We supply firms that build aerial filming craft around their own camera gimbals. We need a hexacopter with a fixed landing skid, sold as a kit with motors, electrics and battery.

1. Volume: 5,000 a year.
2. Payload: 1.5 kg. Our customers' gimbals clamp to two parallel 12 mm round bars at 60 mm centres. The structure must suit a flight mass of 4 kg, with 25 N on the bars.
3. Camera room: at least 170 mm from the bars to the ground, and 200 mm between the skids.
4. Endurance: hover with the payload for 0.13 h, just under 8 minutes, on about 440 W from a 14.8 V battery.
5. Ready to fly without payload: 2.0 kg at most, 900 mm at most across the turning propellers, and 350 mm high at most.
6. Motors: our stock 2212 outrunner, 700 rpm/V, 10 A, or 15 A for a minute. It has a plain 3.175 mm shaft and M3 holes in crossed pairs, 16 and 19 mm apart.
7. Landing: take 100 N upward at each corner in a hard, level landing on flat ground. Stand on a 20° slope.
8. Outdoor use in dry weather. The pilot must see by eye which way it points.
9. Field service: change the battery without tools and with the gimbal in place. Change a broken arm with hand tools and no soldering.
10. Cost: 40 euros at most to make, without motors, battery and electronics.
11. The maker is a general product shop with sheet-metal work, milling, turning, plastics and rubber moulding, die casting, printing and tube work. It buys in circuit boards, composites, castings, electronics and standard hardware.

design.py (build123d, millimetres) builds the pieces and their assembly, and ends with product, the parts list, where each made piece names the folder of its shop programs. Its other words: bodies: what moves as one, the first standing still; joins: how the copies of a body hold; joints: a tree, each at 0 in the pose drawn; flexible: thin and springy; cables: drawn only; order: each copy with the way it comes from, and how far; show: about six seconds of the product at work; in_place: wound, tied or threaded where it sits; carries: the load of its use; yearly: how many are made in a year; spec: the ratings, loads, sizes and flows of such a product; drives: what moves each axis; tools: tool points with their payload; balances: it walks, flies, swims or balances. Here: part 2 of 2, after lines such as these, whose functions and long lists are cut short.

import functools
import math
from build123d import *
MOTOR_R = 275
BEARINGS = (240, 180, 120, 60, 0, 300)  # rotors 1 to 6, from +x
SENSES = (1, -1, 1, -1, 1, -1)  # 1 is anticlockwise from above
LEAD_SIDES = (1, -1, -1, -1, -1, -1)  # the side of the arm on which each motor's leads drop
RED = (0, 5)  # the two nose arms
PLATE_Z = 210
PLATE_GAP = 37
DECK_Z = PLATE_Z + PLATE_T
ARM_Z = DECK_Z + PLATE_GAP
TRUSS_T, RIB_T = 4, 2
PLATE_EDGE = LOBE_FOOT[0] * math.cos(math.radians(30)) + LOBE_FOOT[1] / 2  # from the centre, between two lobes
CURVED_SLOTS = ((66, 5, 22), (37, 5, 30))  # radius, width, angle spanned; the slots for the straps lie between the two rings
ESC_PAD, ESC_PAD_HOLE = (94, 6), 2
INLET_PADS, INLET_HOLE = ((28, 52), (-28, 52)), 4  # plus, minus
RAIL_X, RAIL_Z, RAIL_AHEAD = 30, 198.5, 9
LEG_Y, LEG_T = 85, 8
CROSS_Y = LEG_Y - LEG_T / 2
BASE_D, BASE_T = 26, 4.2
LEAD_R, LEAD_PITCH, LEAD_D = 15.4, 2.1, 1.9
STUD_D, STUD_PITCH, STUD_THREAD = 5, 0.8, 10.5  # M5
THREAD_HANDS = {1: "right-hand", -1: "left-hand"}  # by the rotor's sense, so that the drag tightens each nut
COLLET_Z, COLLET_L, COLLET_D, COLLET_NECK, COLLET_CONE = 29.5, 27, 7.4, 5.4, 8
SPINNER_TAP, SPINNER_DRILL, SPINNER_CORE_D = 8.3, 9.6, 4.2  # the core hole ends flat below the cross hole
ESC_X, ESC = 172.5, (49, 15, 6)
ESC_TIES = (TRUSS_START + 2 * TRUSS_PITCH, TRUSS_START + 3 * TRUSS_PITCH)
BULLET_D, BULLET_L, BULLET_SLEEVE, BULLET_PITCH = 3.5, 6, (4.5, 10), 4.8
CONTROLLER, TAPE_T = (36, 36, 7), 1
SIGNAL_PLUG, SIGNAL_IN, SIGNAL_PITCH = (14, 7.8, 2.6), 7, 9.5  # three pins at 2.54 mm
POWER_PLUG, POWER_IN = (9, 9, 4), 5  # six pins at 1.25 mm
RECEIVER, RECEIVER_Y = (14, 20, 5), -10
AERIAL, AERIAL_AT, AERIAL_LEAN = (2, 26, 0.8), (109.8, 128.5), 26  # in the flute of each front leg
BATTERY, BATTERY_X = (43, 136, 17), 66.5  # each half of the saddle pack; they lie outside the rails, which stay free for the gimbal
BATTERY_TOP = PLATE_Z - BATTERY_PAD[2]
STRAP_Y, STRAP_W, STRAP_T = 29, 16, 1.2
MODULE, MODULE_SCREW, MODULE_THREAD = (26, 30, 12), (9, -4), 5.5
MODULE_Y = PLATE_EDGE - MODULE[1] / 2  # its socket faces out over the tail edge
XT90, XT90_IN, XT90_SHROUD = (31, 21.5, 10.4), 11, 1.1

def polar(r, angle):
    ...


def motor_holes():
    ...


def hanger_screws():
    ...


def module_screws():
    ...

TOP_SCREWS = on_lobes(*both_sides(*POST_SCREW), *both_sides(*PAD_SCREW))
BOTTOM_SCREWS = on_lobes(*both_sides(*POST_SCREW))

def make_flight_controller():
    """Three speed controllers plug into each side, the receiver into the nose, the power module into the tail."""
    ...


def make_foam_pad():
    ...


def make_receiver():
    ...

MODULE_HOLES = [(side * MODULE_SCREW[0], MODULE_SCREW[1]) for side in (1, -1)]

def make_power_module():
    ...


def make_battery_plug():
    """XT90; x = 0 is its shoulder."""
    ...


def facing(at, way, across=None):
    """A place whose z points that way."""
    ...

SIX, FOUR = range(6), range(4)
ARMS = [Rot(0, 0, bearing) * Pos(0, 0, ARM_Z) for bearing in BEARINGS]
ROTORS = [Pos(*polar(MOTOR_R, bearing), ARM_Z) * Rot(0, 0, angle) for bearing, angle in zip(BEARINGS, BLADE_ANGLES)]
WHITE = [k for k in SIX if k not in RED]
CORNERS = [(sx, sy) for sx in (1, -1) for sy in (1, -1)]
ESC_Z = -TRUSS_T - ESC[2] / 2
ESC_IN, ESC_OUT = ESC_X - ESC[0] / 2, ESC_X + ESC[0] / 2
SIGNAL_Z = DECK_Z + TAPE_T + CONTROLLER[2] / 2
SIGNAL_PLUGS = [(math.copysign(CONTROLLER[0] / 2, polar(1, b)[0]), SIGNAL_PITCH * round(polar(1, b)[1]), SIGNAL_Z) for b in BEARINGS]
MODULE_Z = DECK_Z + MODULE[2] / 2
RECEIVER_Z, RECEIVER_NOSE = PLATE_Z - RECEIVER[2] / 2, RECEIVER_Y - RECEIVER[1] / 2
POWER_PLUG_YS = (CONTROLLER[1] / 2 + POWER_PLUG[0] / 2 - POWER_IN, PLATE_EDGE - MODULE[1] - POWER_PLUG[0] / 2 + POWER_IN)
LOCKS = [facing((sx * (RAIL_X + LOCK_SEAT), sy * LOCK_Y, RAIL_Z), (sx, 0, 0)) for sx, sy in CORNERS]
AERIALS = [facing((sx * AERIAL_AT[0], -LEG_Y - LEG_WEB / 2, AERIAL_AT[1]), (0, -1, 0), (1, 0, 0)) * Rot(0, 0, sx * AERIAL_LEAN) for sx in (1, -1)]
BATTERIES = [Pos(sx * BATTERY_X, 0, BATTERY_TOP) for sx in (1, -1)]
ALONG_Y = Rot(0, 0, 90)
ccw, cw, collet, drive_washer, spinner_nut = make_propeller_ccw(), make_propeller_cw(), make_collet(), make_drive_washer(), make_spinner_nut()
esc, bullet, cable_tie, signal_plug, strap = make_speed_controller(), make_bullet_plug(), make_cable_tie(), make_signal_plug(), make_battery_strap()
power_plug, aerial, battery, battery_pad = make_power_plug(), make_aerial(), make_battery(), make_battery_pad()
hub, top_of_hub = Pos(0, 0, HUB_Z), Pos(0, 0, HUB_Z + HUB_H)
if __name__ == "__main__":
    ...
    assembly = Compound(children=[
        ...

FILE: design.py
        *[ROTORS[k] * hub * ccw for k in RED if SENSES[k] > 0],  # Red propeller CCW
        *[ROTORS[k] * hub * cw for k in RED if SENSES[k] < 0],  # Red propeller CW
        *[ROTORS[k] * hub * ccw for k in WHITE if SENSES[k] > 0],  # Grey propeller CCW
        *[ROTORS[k] * hub * cw for k in WHITE if SENSES[k] < 0],  # Grey propeller CW
        *[ROTORS[k] * top_of_hub * spinner_nut for k in RED if SENSES[k] > 0],  # Red right-hand spinner nut
        *[ROTORS[k] * top_of_hub * spinner_nut for k in RED if SENSES[k] < 0],  # Red left-hand spinner nut
        *[ROTORS[k] * top_of_hub * spinner_nut for k in WHITE if SENSES[k] > 0],  # Silver right-hand spinner nut
        *[ROTORS[k] * top_of_hub * spinner_nut for k in WHITE if SENSES[k] < 0],  # Silver left-hand spinner nut
        *[place * Pos(ESC_X, 0, ESC_Z) * esc for place in ARMS],  # Speed controller
        *[place * Pos(x, 0, -(TRUSS_T + ESC[2]) / 2) * cable_tie for place in ARMS for x in ESC_TIES],  # Cable tie
        *[place * facing((ESC_OUT, i * BULLET_PITCH, ESC_Z), (1, 0, 0)) * bullet for place in ARMS for i in (-1, 0, 1)],  # Bullet plug
        Location((0, 0, DECK_Z)) * make_foam_pad(),  # Foam pad-1
        Location((0, 0, DECK_Z + TAPE_T)) * make_flight_controller(),  # Flight controller-1
        *[Pos(at) * signal_plug for at in SIGNAL_PLUGS],  # Signal plug
        Location((0, -CONTROLLER[1] / 2, SIGNAL_Z)) * ALONG_Y * signal_plug,  # Signal plug-7
        Location((0, RECEIVER_NOSE, RECEIVER_Z), (0, 180, 0)) * ALONG_Y * signal_plug,  # Signal plug-8
        *[Pos(0, y, SIGNAL_Z) * ALONG_Y * power_plug for y in POWER_PLUG_YS],  # Power plug
        Location((0, RECEIVER_Y, PLATE_Z), (0, 180, 0)) * make_receiver(),  # Receiver-1
        *[place * aerial for place in AERIALS],  # Aerial
        Location((0, MODULE_Y, DECK_Z)) * make_power_module(),  # Power module-1
        Location((0, PLATE_EDGE, MODULE_Z)) * ALONG_Y * make_battery_plug(),  # Battery plug-1
        *[place * battery for place in BATTERIES],  # Battery
        *[place * battery_pad for place in BATTERIES],  # Battery pad
        *[Pos(sx * BATTERY_X, sy * STRAP_Y, BATTERY_TOP) * Rot(0, 0, 90 - 90 * sx) * strap for sx, sy in CORNERS],  # Battery strap
    ])


# ---------------------------------------------------------------- Product
def copies(piece, numbers):
    return [f"{piece}-{n}" for n in numbers]


def share(piece, k, each, skip=0):
    """The copies of a piece that belong to arm, rotor or corner k."""
    return copies(piece, range(skip + each * k + 1, skip + each * (k + 1) + 1))


def coloured(piece, k, other):
    return f"Red {piece}-{RED.index(k) + 1}" if k in RED else f"{other} {piece}-{WHITE.index(k) + 1}"


def arm_of(k):
    return coloured("arm", k, "White")


def rank(k, rotors):
    """Rotor k's number among those of these rotors that turn its way."""
    return [i for i in rotors if SENSES[i] == SENSES[k]].index(k) + 1


def propeller_of(k):
    colour, alike = ("Red", RED) if k in RED else ("Grey", WHITE)
    return f"{colour} propeller {'CCW' if SENSES[k] > 0 else 'CW'}-{rank(k, alike)}"


def collet_of(k):
    return f"{THREAD_HANDS[SENSES[k]].capitalize()} collet-{rank(k, SIX)}"


def spinner_of(k):
    colour, alike = ("Red", RED) if k in RED else ("Silver", WHITE)
    return f"{colour} {THREAD_HANDS[SENSES[k]]} spinner nut-{rank(k, alike)}"


def motor_fixed(k):
    return [f"Motor base-{k + 1}", f"Motor stator-{k + 1}", f"Motor winding-{k + 1}", *share("Motor bearing outer ring", k, 2)]


def motor_turning(k):
    return [f"Motor rotor-{k + 1}", f"Motor bell-{k + 1}", f"Motor shaft-{k + 1}", f"Motor circlip-{k + 1}", *share("Motor bearing inner ring", k, 2)]


def top_inserts(k):
    return share("Insert", k, 4)


def post_inserts(k):
    return share("Insert", k, 2, len(TOP_SCREWS))


def hanger_inserts(k):
    return share("Insert", k, 2, len(TOP_SCREWS) + len(BOTTOM_SCREWS))


def lock_inserts(k):
    """Those of the tail (0) or nose (1) cross member."""
    return copies("Insert", (len(TOP_SCREWS) + len(BOTTOM_SCREWS) + len(hanger_screws()) + corner + 1 for corner in (k, k + 2)))


def frame_screws(group):
    """The copies that hold the top plate, the posts, the hangers, the rails or the power module."""
    counts = {"top": len(TOP_SCREWS), "posts": len(BOTTOM_SCREWS), "hangers": len(hanger_screws()), "rails": len(LOCKS), "module": len(module_screws())}
    return share("Frame screw, thread lock", 0, counts[group], sum(list(counts.values())[: list(counts).index(group)]))


def step(put, way=None, travel=None):
    put = [put] if isinstance(put, str) else put
    return {"put": put, "from": list(way), "travel": travel} if way else {"put": put}


def cable(d, finish, points, place=Location()):
    """A lead on the frame through these points."""
    points = [(place * Pos(point)).position for point in points]
    ways = [((points[i] - points[max(i - 1, 0)]).normalized() if i else Vector()) + ((points[i + 1] - points[i]).normalized() if i < len(points) - 1 else Vector()) for i in range(len(points))]
    return {"d": d, "finish": finish, "through": [["frame", [round(v, 2) for v in point], [round(v, 3) for v in way.normalized()]] for point, way in zip(points, ways)]}


def motor_leads(k):
    """From the motor down through the seat, through the foot's lower window, and up into the channel."""
    side, leads = LEAD_SIDES[k], []
    for i in (-1, 0, 1):
        x, y, back = MOTOR_R + i * LEAD_PITCH, side * LEAD_R, -side * (7 + i * LEAD_PITCH)
        plug = (ESC_OUT + BULLET_SLEEVE[1], -side * i * BULLET_PITCH, ESC_Z)
        leads.append(cable(LEAD_D, "black rubber", [
            (x, y, 0), (x, y, -7), (x - 3, side * 13.5, -22), (x - 7.5, side * 9.5, -37), (x - 8.4, side * 6, -43.7), (x - 8.6, 0, -46), (x - 9, -side * 6, -43.7), (x - 10, -side * (9 + 0.5 * i), -36.5),
            (260.5 + 1.2 * i, -side * (8.5 + 1.8 * i), -25), (256.5, back, -14.5), (250, back, -8.5), (240, back, -7), (plug[0] + 8, plug[1], ESC_Z), plug], ARMS[k]))
    return leads


def supply_leads(k):
    """From the speed controller through the arch to the pads of its lobe."""
    return [cable(2.4, finish, [(ESC_IN, side * 4.5, ESC_Z), (ESC_IN - 8, side * 4.5, ESC_Z), (122, side * 4.2, -7), (112, side * 3.8, -12), (108, side * 3.7, -18.5), (103, side * 3.8, -24.5),
                                (ESC_PAD[0] + 2.7, side * 5, -30), (ESC_PAD[0], side * ESC_PAD[1], -PLATE_GAP)], ARMS[k]) for side, finish in ((1, "red rubber"), (-1, "black rubber"))]


def signal_lead(k):
    """From the speed controller through the arch, over the plate, to its plug."""
    along = [(ESC_IN, 0, ESC_Z), (ESC_IN - 8, 0, ESC_Z), (122, 0, -7), (112, 0, -12), (107.5, 0, -23), (102, 0, -32), (92, 0, 1.5 - PLATE_GAP), (76, 0, 1.5 - PLATE_GAP)]
    x, y, z = SIGNAL_PLUGS[k]
    out = math.copysign(1, x)
    bend = [(out * 36.5, 6 * y, DECK_Z + 2), (out * 39, 4.2 * y, z), (out * 40, 1.9 * y, z)] if y else []
    return cable(1.3, "orange rubber", [*((ARMS[k] * Pos(point)).position for point in along), *bend, (x + out * 15, y, z), (x + out * SIGNAL_PLUG[0] / 2, y, z)])


def battery_leads():
    """The right half's plus and the left half's minus go to the plug, and a link joins the halves. All pass over the legs and behind
    the rails' hangers, so the pack comes away with its leads. Two more leads go from the power module to the plate."""
    end, z, back, leads = BATTERY[1] / 2, BATTERY_TOP - 5, PLATE_EDGE + XT90[0] - XT90_IN, []
    for side, finish, pad in ((1, "red rubber", INLET_PADS[0]), (-1, "black rubber", INLET_PADS[1])):
        to_plug = [(BATTERY_X + 9, end, z), (BATTERY_X + 9, 82, z), (70, 103, z), (52, 120, z + 3), (28, 124, z + 9), (11, 115, MODULE_Z - 2), (5.5, back, MODULE_Z)]
        leads.append(cable(5, finish, [(side * x, y, height) for x, y, height in to_plug]))
        leads.append(cable(5, finish, [(side * MODULE[0] / 2, pad[1], DECK_Z + 6), (side * 21, pad[1], DECK_Z + 4.6), (*pad, DECK_Z)]))
    link = [(BATTERY_X - 9, end, z), (BATTERY_X - 9, 84, z), (52, 101, z), (42, 109, z + 3), (RAIL_X, 111, z + 4.5), (14, 110, z + 3)]
    return [*leads, cable(5, "black rubber", [*link, *((-x, y, height) for x, y, height in link[::-1])])]


def controller_leads():
    """The power module's lead lies over the plate; the receiver's comes up through the slot ahead of the flight controller."""
    near, far = POWER_PLUG_YS[0] + POWER_PLUG[0] / 2, POWER_PLUG_YS[1] - POWER_PLUG[0] / 2
    radius, out = (SIGNAL_Z - RECEIVER_Z) / 2, SIGNAL_PLUG[0] - SIGNAL_IN
    loop = [(0, radius - CURVED_SLOTS[1][0] + y, RECEIVER_Z + radius + z) for y, z in (polar(radius, angle) for angle in range(270, 89, -45))]
    return [cable(1.3, "red rubber", [(0, near, SIGNAL_Z), (0, near + 2, SIGNAL_Z), (2.5, (near + far) / 2, SIGNAL_Z), (0, far - 2, SIGNAL_Z), (0, far, SIGNAL_Z)]),
            cable(1.3, "orange rubber", [(0, RECEIVER_NOSE - out, RECEIVER_Z), *loop, (0, -CONTROLLER[1] / 2 - out, SIGNAL_Z)])]


def aerial_leads():
    """Coaxial, from the receiver through the window of the nose cross member, and down each front leg to its aerial; the tape that holds them isn't drawn"""
    face, leads = -LEG_Y - LEG_T / 2 - 0.8, []
    for side, place in zip((1, -1), AERIALS):
        way = [(5.5, RECEIVER_NOSE, RECEIVER_Z), (5.5, -45, RECEIVER_Z), (3, -68, RAIL_Z + 1.5), (2.5, -CROSS_Y, RAIL_Z), (4.5, face, RAIL_Z - 1), (11, face - 3.5, 193), (24, face - 0.3, 190),
               (42, face, 187.5), (60, face, 176.3), (80, face, 159.8), (94, face, 147), (102.5, face, 140), (106.5, face + 1, 134.5)]
        leads.append(cable(1.1, "black rubber", [*((side * x, y, z) for x, y, z in way), (place * Pos(0, 0, AERIAL[2])).position]))
    return leads


UP, DOWN = (0, 0, 1), (0, 0, -1)
MOTOR = "brushless outrunner motor 2212, 700 KV, 14.8 V, 10 A, 15 A for 60 s, sensorless, shaft 3.175"
ARM_PIECE = {"folder": "arm", "material": "PA6-GF30"}
ALLOY = "aluminium 6061-T6"
WASHER_PIECE = {"folder": "drive_washer", "material": ALLOY}
COLLET_PIECE = {"material": ALLOY, "finish": "aluminium", "threads": [{"male": True, "d": STUD_D, "pitch": STUD_PITCH, "from": [0, 0, COLLET_L - STUD_THREAD], "to": [0, 0, COLLET_L]}]}
SPINNER_PIECE = {"material": ALLOY, "threads": [{"male": False, "d": STUD_D, "pitch": STUD_PITCH, "from": [0, 0, 0], "to": [0, 0, SPINNER_TAP]}]}
CCW_PIECE, CW_PIECE = ({"folder": f"propeller_{hand}", "material": "PA6-GF30"} for hand in ("ccw", "cw"))

product = {
    "name": "Hexacopter drone with high landing skid",
    "yearly": 5000,
    "pieces": {
        "Bottom plate": {"folder": "bottom_plate", "material": "FR4", "finish": "black plastic"},
        "Top plate": {"folder": "top_plate", "material": "FR4", "finish": "black plastic"},
        "Red arm": {**ARM_PIECE, "finish": "#c0242a plastic"},
        "White arm": {**ARM_PIECE, "finish": "white plastic"},
        "Leg": {"folder": "leg", "material": "PA6-GF30", "finish": "black plastic"},
        "Cross member": {"folder": "cross_member", "material": "PA6-GF30", "finish": "black plastic"},
        "Rail hanger": {"folder": "rail_hanger", "material": "PA6-GF30", "finish": "black plastic"},
        "Rail ring": {"folder": "rail_ring", "material": "rubber EPDM", "finish": "black rubber"},
        "Gimbal rail": {"folder": "gimbal_rail", "material": "FR4", "finish": "black plastic"},  # glass-epoxy tube, for a landing on one corner
        "Skid": {"folder": "skid", "material": "phenolic laminate", "finish": "black plastic"},
        "Skid cap": {"folder": "skid_cap", "material": "rubber EPDM", "finish": "black rubber"},
        "Red propeller CCW": {**CCW_PIECE, "finish": "#e42a18 plastic"},
        "Red propeller CW": {**CW_PIECE, "finish": "#e42a18 plastic"},
        "Grey propeller CCW": {**CCW_PIECE, "finish": "#303234 plastic"},
        "Grey propeller CW": {**CW_PIECE, "finish": "#303234 plastic"},
        "Right-hand collet": {**COLLET_PIECE, "folder": "collet_right"},
        "Left-hand collet": {**COLLET_PIECE, "folder": "collet_left"},
        "Red drive washer": {**WASHER_PIECE, "finish": "red anodised"},
        "Silver drive washer": {**WASHER_PIECE, "finish": "aluminium"},
        "Red right-hand spinner nut": {**SPINNER_PIECE, "folder": "spinner_nut_right", "finish": "red anodised"},
        "Red left-hand spinner nut": {**SPINNER_PIECE, "folder": "spinner_nut_left", "finish": "red anodised"},
        "Silver right-hand spinner nut": {**SPINNER_PIECE, "folder": "spinner_nut_right", "finish": "aluminium"},
        "Silver left-hand spinner nut": {**SPINNER_PIECE, "folder": "spinner_nut_left", "finish": "aluminium"},
        "Motor base": {"bought": MOTOR, "material": "aluminium", "finish": "black anodised", "grams": 7,
                       "threads": [{"male": False, "d": 3, "pitch": 0.5, "from": [x, y, 0], "to": [x, y, BASE_T]} for x, y in motor_holes()]},
        "Motor stator": {"bought": MOTOR, "material": "electrical steel", "finish": "steel", "grams": 15},
        "Motor winding": {"bought": MOTOR, "material": "copper", "finish": "copper", "grams": 14},
        "Motor bearing outer ring": {"bought": MOTOR, "material": "bearing steel", "finish": "steel", "grams": 0.7},
        "Motor bearing inner ring": {"bought": MOTOR, "material": "bearing steel", "finish": "steel", "grams": 0.25},
        "Motor rotor": {"bought": MOTOR, "material": "steel with neodymium magnets", "finish": "black paint", "grams": 17},
        "Motor bell": {"bought": MOTOR, "material": "aluminium", "finish": "black anodised", "grams": 3.5},
        "Motor shaft": {"bought": MOTOR, "material": "hardened steel", "finish": "steel", "grams": 2.5},
        "Motor circlip": {"bought": MOTOR, "material": "spring steel", "finish": "blackened steel", "grams": 0.1},
        "Speed controller": {"bought": "brushless speed controller 20 A, 30 A for 10 s, 14.8 V, in a sleeve", "material": "FR4", "finish": "white plastic", "grams": 14},
        "Bullet plug": {"bought": "bullet plug 3.5 mm, 40 A, sleeved", "material": "brass", "finish": "black rubber", "grams": 0.7},
        "Cable tie": {"bought": "cable tie 2.5 x 100, nylon, 80 N", "material": "pa66", "finish": "natural white nylon", "grams": 0.2, "flexible": True},
        "Flight controller": {"bought": "flight controller with gyros, accelerometers and barometer, 5 V, cased", "material": "ABS", "finish": "light grey plastic", "grams": 12},
        "Foam pad": {"bought": "double-sided foam tape pad 34 x 34 x 1", "material": "foam", "finish": "grey rubber", "grams": 0.3},
        "Signal plug": {"bought": "servo plug, 3 pins at 2.54 mm", "material": "pa66", "finish": "black plastic", "grams": 0.4},
        "Power plug": {"bought": "JST-GH plug, 6 pins at 1.25 mm", "material": "pa66", "finish": "white plastic", "grams": 0.3},
        "Receiver": {"bought": "radio receiver 2.4 GHz, 5 V, with two coaxial aerial leads", "material": "ABS", "finish": "black plastic", "grams": 4},
        "Aerial": {"bought": "self-adhesive strip antenna 2.4 GHz", "material": "FR4", "finish": "black plastic", "grams": 0.2},
        "Power module": {"bought": "power module 120 A with XT90 socket, current sensor and 5.3 V 2.25 A output", "material": "FR4", "finish": "black plastic", "grams": 26,
                         "threads": [{"male": False, "d": 2.5, "pitch": 0.45, "from": [x, y, 0], "to": [x, y, MODULE_THREAD]} for x, y in MODULE_HOLES]},
        "Battery plug": {"bought": "XT90 anti-spark plug, 90 A, 120 A for 60 s", "material": "pa66", "finish": "black plastic", "grams": 9},
        "Battery": {"bought": "lithium polymer flight battery 7.4 V 5 Ah, 35 C, with balance socket; two in series make the saddle pack", "material": "lithium polymer", "finish": "black plastic", "grams": 255},
        "Battery pad": {"bought": "self-adhesive hook-and-loop pad 34 x 44", "material": "fabric", "finish": "black fabric", "grams": 1},
        "Battery strap": {"bought": "hook-and-loop strap 16 x 200", "material": "fabric", "finish": "black fabric", "grams": 2.5, "flexible": True},
        "Insert": {"bought": "INSERT M2.5x4"},
        "Frame screw, thread lock": {"bought": "ISO4762 M2.5x6", "finish": "blackened steel"},
        "Motor screw, thread lock": {"bought": "ISO7380 M3x8", "finish": "blackened steel"},
        "Leg screw, thread lock": {"bought": "ISO4762 M3x12", "finish": "blackened steel"},
        "Cap nut": {"bought": "DIN1587 M3", "finish": "blackened steel"},
    },
    "bodies": {
        "frame": ["Bottom plate-1"],
        **{f"rotor {k + 1}": [*motor_turning(k), collet_of(k), coloured("drive washer", k, "Silver"), propeller_of(k), spinner_of(k)] for k in SIX},
    },
    "joins": [
        *[[insert, arm_of(k), "press"] for k in SIX for insert in top_inserts(k) + post_inserts(k)],  # knurled and set hot
        *[[collet_of(k), f"Motor shaft-{k + 1}", "clamp"] for k in SIX],  # the jaws are closed by the cone, not by a screw across the slit
        *[[tie, held, "tie"] for k in SIX for tie in share("Cable tie", k, 2) for held in (arm_of(k), f"Speed controller-{k + 1}")],
        *[[plug, f"Speed controller-{k + 1}", "press"] for k in SIX for plug in share("Bullet plug", k, 3)],  # sprung contacts, pulled by hand
        *[[f"Signal plug-{k + 1}", "Flight controller-1", "press"] for k in range(7)],  # sprung contacts, pulled by hand
        ["Signal plug-8", "Receiver-1", "press"],  # sprung contacts, pulled by hand
        ["Power plug-1", "Flight controller-1", "press"],  # sprung contacts, pulled by hand
        ["Power plug-2", "Power module-1", "press"],  # sprung contacts, pulled by hand
        *[[insert, f"Rail hanger-{k + 1}", "press"] for k in FOUR for insert in hanger_inserts(k)],  # knurled and set hot
        *[[f"Rail ring-{k + 1}", held, "press"] for k in FOUR for held in (f"Rail hanger-{k + 1}", f"Gimbal rail-{k // 2 + 1}")],
        *[[insert, f"Cross member-{k + 1}", "press"] for k in (0, 1) for insert in lock_inserts(k)],  # knurled and set hot
        *[[f"Leg-{k + 1}", f"Skid-{k // 2 + 1}", "press"] for k in FOUR],  # an open clip that springs, with a lip each side of its mouth
        *[[f"Skid cap-{k + 1}", f"Skid-{k // 2 + 1}", "press"] for k in FOUR],
        ["Foam pad-1", "Bottom plate-1", "glue"],
        ["Flight controller-1", "Foam pad-1", "glue"],
        ["Receiver-1", "Bottom plate-1", "glue"],  # double-sided tape
        *[[f"Aerial-{k + 1}", f"Leg-{2 * k + 2}", "glue"] for k in (0, 1)],
        ["Battery plug-1", "Power module-1", "press"],  # sprung contacts, pulled by hand
        *[[f"Battery pad-{k}", held, "glue"] for k in (1, 2) for held in ("Bottom plate-1", f"Battery-{k}")],  # hooks stuck to the plate, loops to the pack: they peel apart
        *[[f"Battery strap-{k + 1}", f"Battery-{k // 2 + 1}", "tie"] for k in FOUR],  # each also runs through a slot and over the bottom plate
    ],
    "joints": [{"name": f"rotor {k + 1}", "type": "hinge", "on": "frame", "moves": f"rotor {k + 1}", "at": [*polar(MOTOR_R, BEARINGS[k]), ARM_Z], "axis": [0, 0, 1]} for k in SIX],
    # 700 rpm/V gives 0.0136 N m an ampere, through 0.31 ohm. Rated, 10 A, turns the propeller at 6,150 rpm for 7.5 N; a hover at 4 kg takes 8.6 A.
    # Peak is open throttle on a charged pack, which the winding itself holds to 15 A: 7,600 rpm and 11.5 N.
    "drives": [{"joint": f"rotor {k + 1}", "by": [f"Motor stator-{k + 1}", f"Motor rotor-{k + 1}"], "rated": 0.13, "peak": 0.2, "speed": 45600, "brake": False} for k in SIX],
    "tools": [{"on": "Gimbal rail-1", "at": [0, 0, RAIL_Z], "payload_kg": 1.5}],  # the gimbal hangs on both rails
    "balances": True,
    # Rail 14.8 V: saddle pack (four cells, 74 Wh, 175 A), XT90 plug (the isolator, 90 A), power module (120 A), 10 AWG leads, planes of the
    # bottom plate (120 A). It carries 12 A in a hover, 30 A with the payload, 55 A at rated torque and 90 A with six open throttles.
    # Nothing in it can trip in flight: the flight controller lands on a low pack, and the charger guards each cell by the balance sockets.
    # One 4-cell brick with an XT90 plug may ride on the top plate's strap slots instead.
    # Rail 5.3 V, 2.25 A: power module, its six-pin lead to the flight controller, and on by the three-pin lead to the receiver.
    # Motors 1 to 6, 15 A each at most: three leads with bullet plugs to the 20 A speed controller in the same arm, which has an 18 AWG pair
    # to the pads of its lobe and a signal lead to the flight controller. It reads the rotor's angle from the idle phase.
    # Gyros, accelerometers and barometer are in the flight controller; current and voltage come by the power module's lead.
    # There are no brakes, encoders or fans; the stop is the disarm switch on the pilot's radio.
    "cables": [*[lead for k in SIX for lead in (*motor_leads(k), *supply_leads(k), signal_lead(k))], *battery_leads(), *controller_leads(), *aerial_leads()],
    "order": [
        *[{"group": f"arm {k + 1}", "steps": [
            step(arm_of(k)),
            step(top_inserts(k), UP, 10),
            step(post_inserts(k), DOWN, 10),
            step(motor_fixed(k) + motor_turning(k), UP, 20),
            step(share("Motor screw, thread lock", k, 4), DOWN, 65),
        ]} for k in SIX],
        *[{"group": f"hanger {k + 1}", "steps": [step(f"Rail hanger-{k + 1}"), step(hanger_inserts(k), UP, 10), step(f"Rail ring-{k + 1}", (0, 1, 0), 25)]} for k in FOUR],
        *[{"group": f"leg pair {k + 1}", "steps": [
            step(f"Cross member-{k + 1}"),
            *[step(insert, (side, 0, 0), 10) for insert, side in zip(lock_inserts(k), (1, -1))],
            step(copies("Leg", (k + 1, k + 3)), (0, CORNERS[k][1], 0), 10),
            step(copies("Leg screw, thread lock", (k + 1, k + 3)), (0, CORNERS[k][1], 0), 20),
            step(copies("Cap nut", (k + 1, k + 3)), (0, -CORNERS[k][1], 0), 10),
        ]} for k in (0, 1)],
        step("Bottom plate-1"),  # the leads of the speed controllers and the power module are soldered to it first, while it lies bare
        step("Power module-1", UP, 20),
        step(frame_screws("module"), DOWN, 12),
        *[step(f"@hanger {k + 1}", DOWN, 25) for k in FOUR],
        step(frame_screws("hangers"), UP, 12),
        *[move for k in SIX for move in (
            step(f"@arm {k + 1}", UP, 45),  # onto its pegs, with the arch over the leads
            step(frame_screws("posts")[2 * k : 2 * k + 2], DOWN, 12),
            step(f"Speed controller-{k + 1}", DOWN, 20),
            {"put": share("Cable tie", k, 2), "in_place": "tied"},
            step(share("Bullet plug", k, 3), (*polar(1, BEARINGS[k]), 0), 10),
        )],
        step(copies("Gimbal rail", (1, 2)), (0, -1, 0), 170),  # with a little soap
        *[step(f"@leg pair {k + 1}", (0, CORNERS[k][1], 0), 75) for k in (0, 1)],
        *[step(frame_screws("rails")[2 * k : 2 * k + 2], (side, 0, 0), 12) for k, side in enumerate((1, -1))],
        step(copies("Skid", (1, 2)), (0, -1, 0), 270),
        *[step(copies("Skid cap", (k + 1, k + 3)), (0, CORNERS[k][1], 0), 30) for k in (0, 1)],
        step("Foam pad-1", UP, 45),
        step("Flight controller-1", UP, 45),
        step("Receiver-1", DOWN, 25),
        step(copies("Aerial", (1, 2)), (0, -1, 0), 10),
        *[step([f"Signal plug-{k + 1}" for k in SIX if SIGNAL_PLUGS[k][0] * side > 0], (side, 0, 0), 10) for side in (1, -1)],
        step("Signal plug-7", (0, -1, 0), 10),
        step("Signal plug-8", (0, -1, 0), 10),
        step("Power plug-1", (0, 1, 0), 8),
        step("Power plug-2", (0, -1, 0), 8),
        step("Top plate-1", UP, 15),
        step(frame_screws("top"), UP, 12),
        step(copies("Battery pad", (1, 2)), DOWN, 10),
        step(copies("Battery", (1, 2)), DOWN, 20),
        {"put": copies("Battery strap", range(1, 5)), "in_place": "threaded"},
        step([collet_of(k) for k in SIX], UP, 15),
        step([coloured("drive washer", k, "Silver") for k in SIX], UP, 30),
        step([propeller_of(k) for k in SIX], UP, 25),
        step([spinner_of(k) for k in SIX], UP, 12),
        step("Battery plug-1", (0, 1, 0), 15),  # it comes on the battery's leads, and is plugged in last
    ],
    "show": [
        {"move": {f"rotor {k + 1}": SENSES[k] * 360 for k in SIX}, "seconds": 1.5},
        {"move": {f"rotor {k + 1}": SENSES[k] * 1440 for k in SIX}, "seconds": 1.5, "steady": True},
        {"move": {f"rotor {k + 1}": SENSES[k] * (2880 if SENSES[k] > 0 else 2520) for k in SIX}, "seconds": 1.5, "steady": True},
        {"move": {f"rotor {k + 1}": SENSES[k] * ((3960 if SENSES[k] > 0 else 3600) + 360 * (k not in RED)) for k in SIX}, "seconds": 1.5, "steady": True},
    ],
    "spec": {
        "grams": 1800,
        "volts": 14.8,
        "watts": 440,  # in a hover with the rated payload; without it 180, for 20 minutes
        "run_hours": 0.13,
        "use": "outdoor",
        "rpm": 7600,
        "loads": [{"on": arm_of(k), "newtons": 12.7, "way": [0, 0, 1], "at": [*polar(MOTOR_R, BEARINGS[k]), ARM_Z]} for k in (0, 4)],  # peak thrust, and a tenth more
    },
    "carries": [{"on": copies("Gimbal rail", (1, 2)), "newtons": 25}],
}
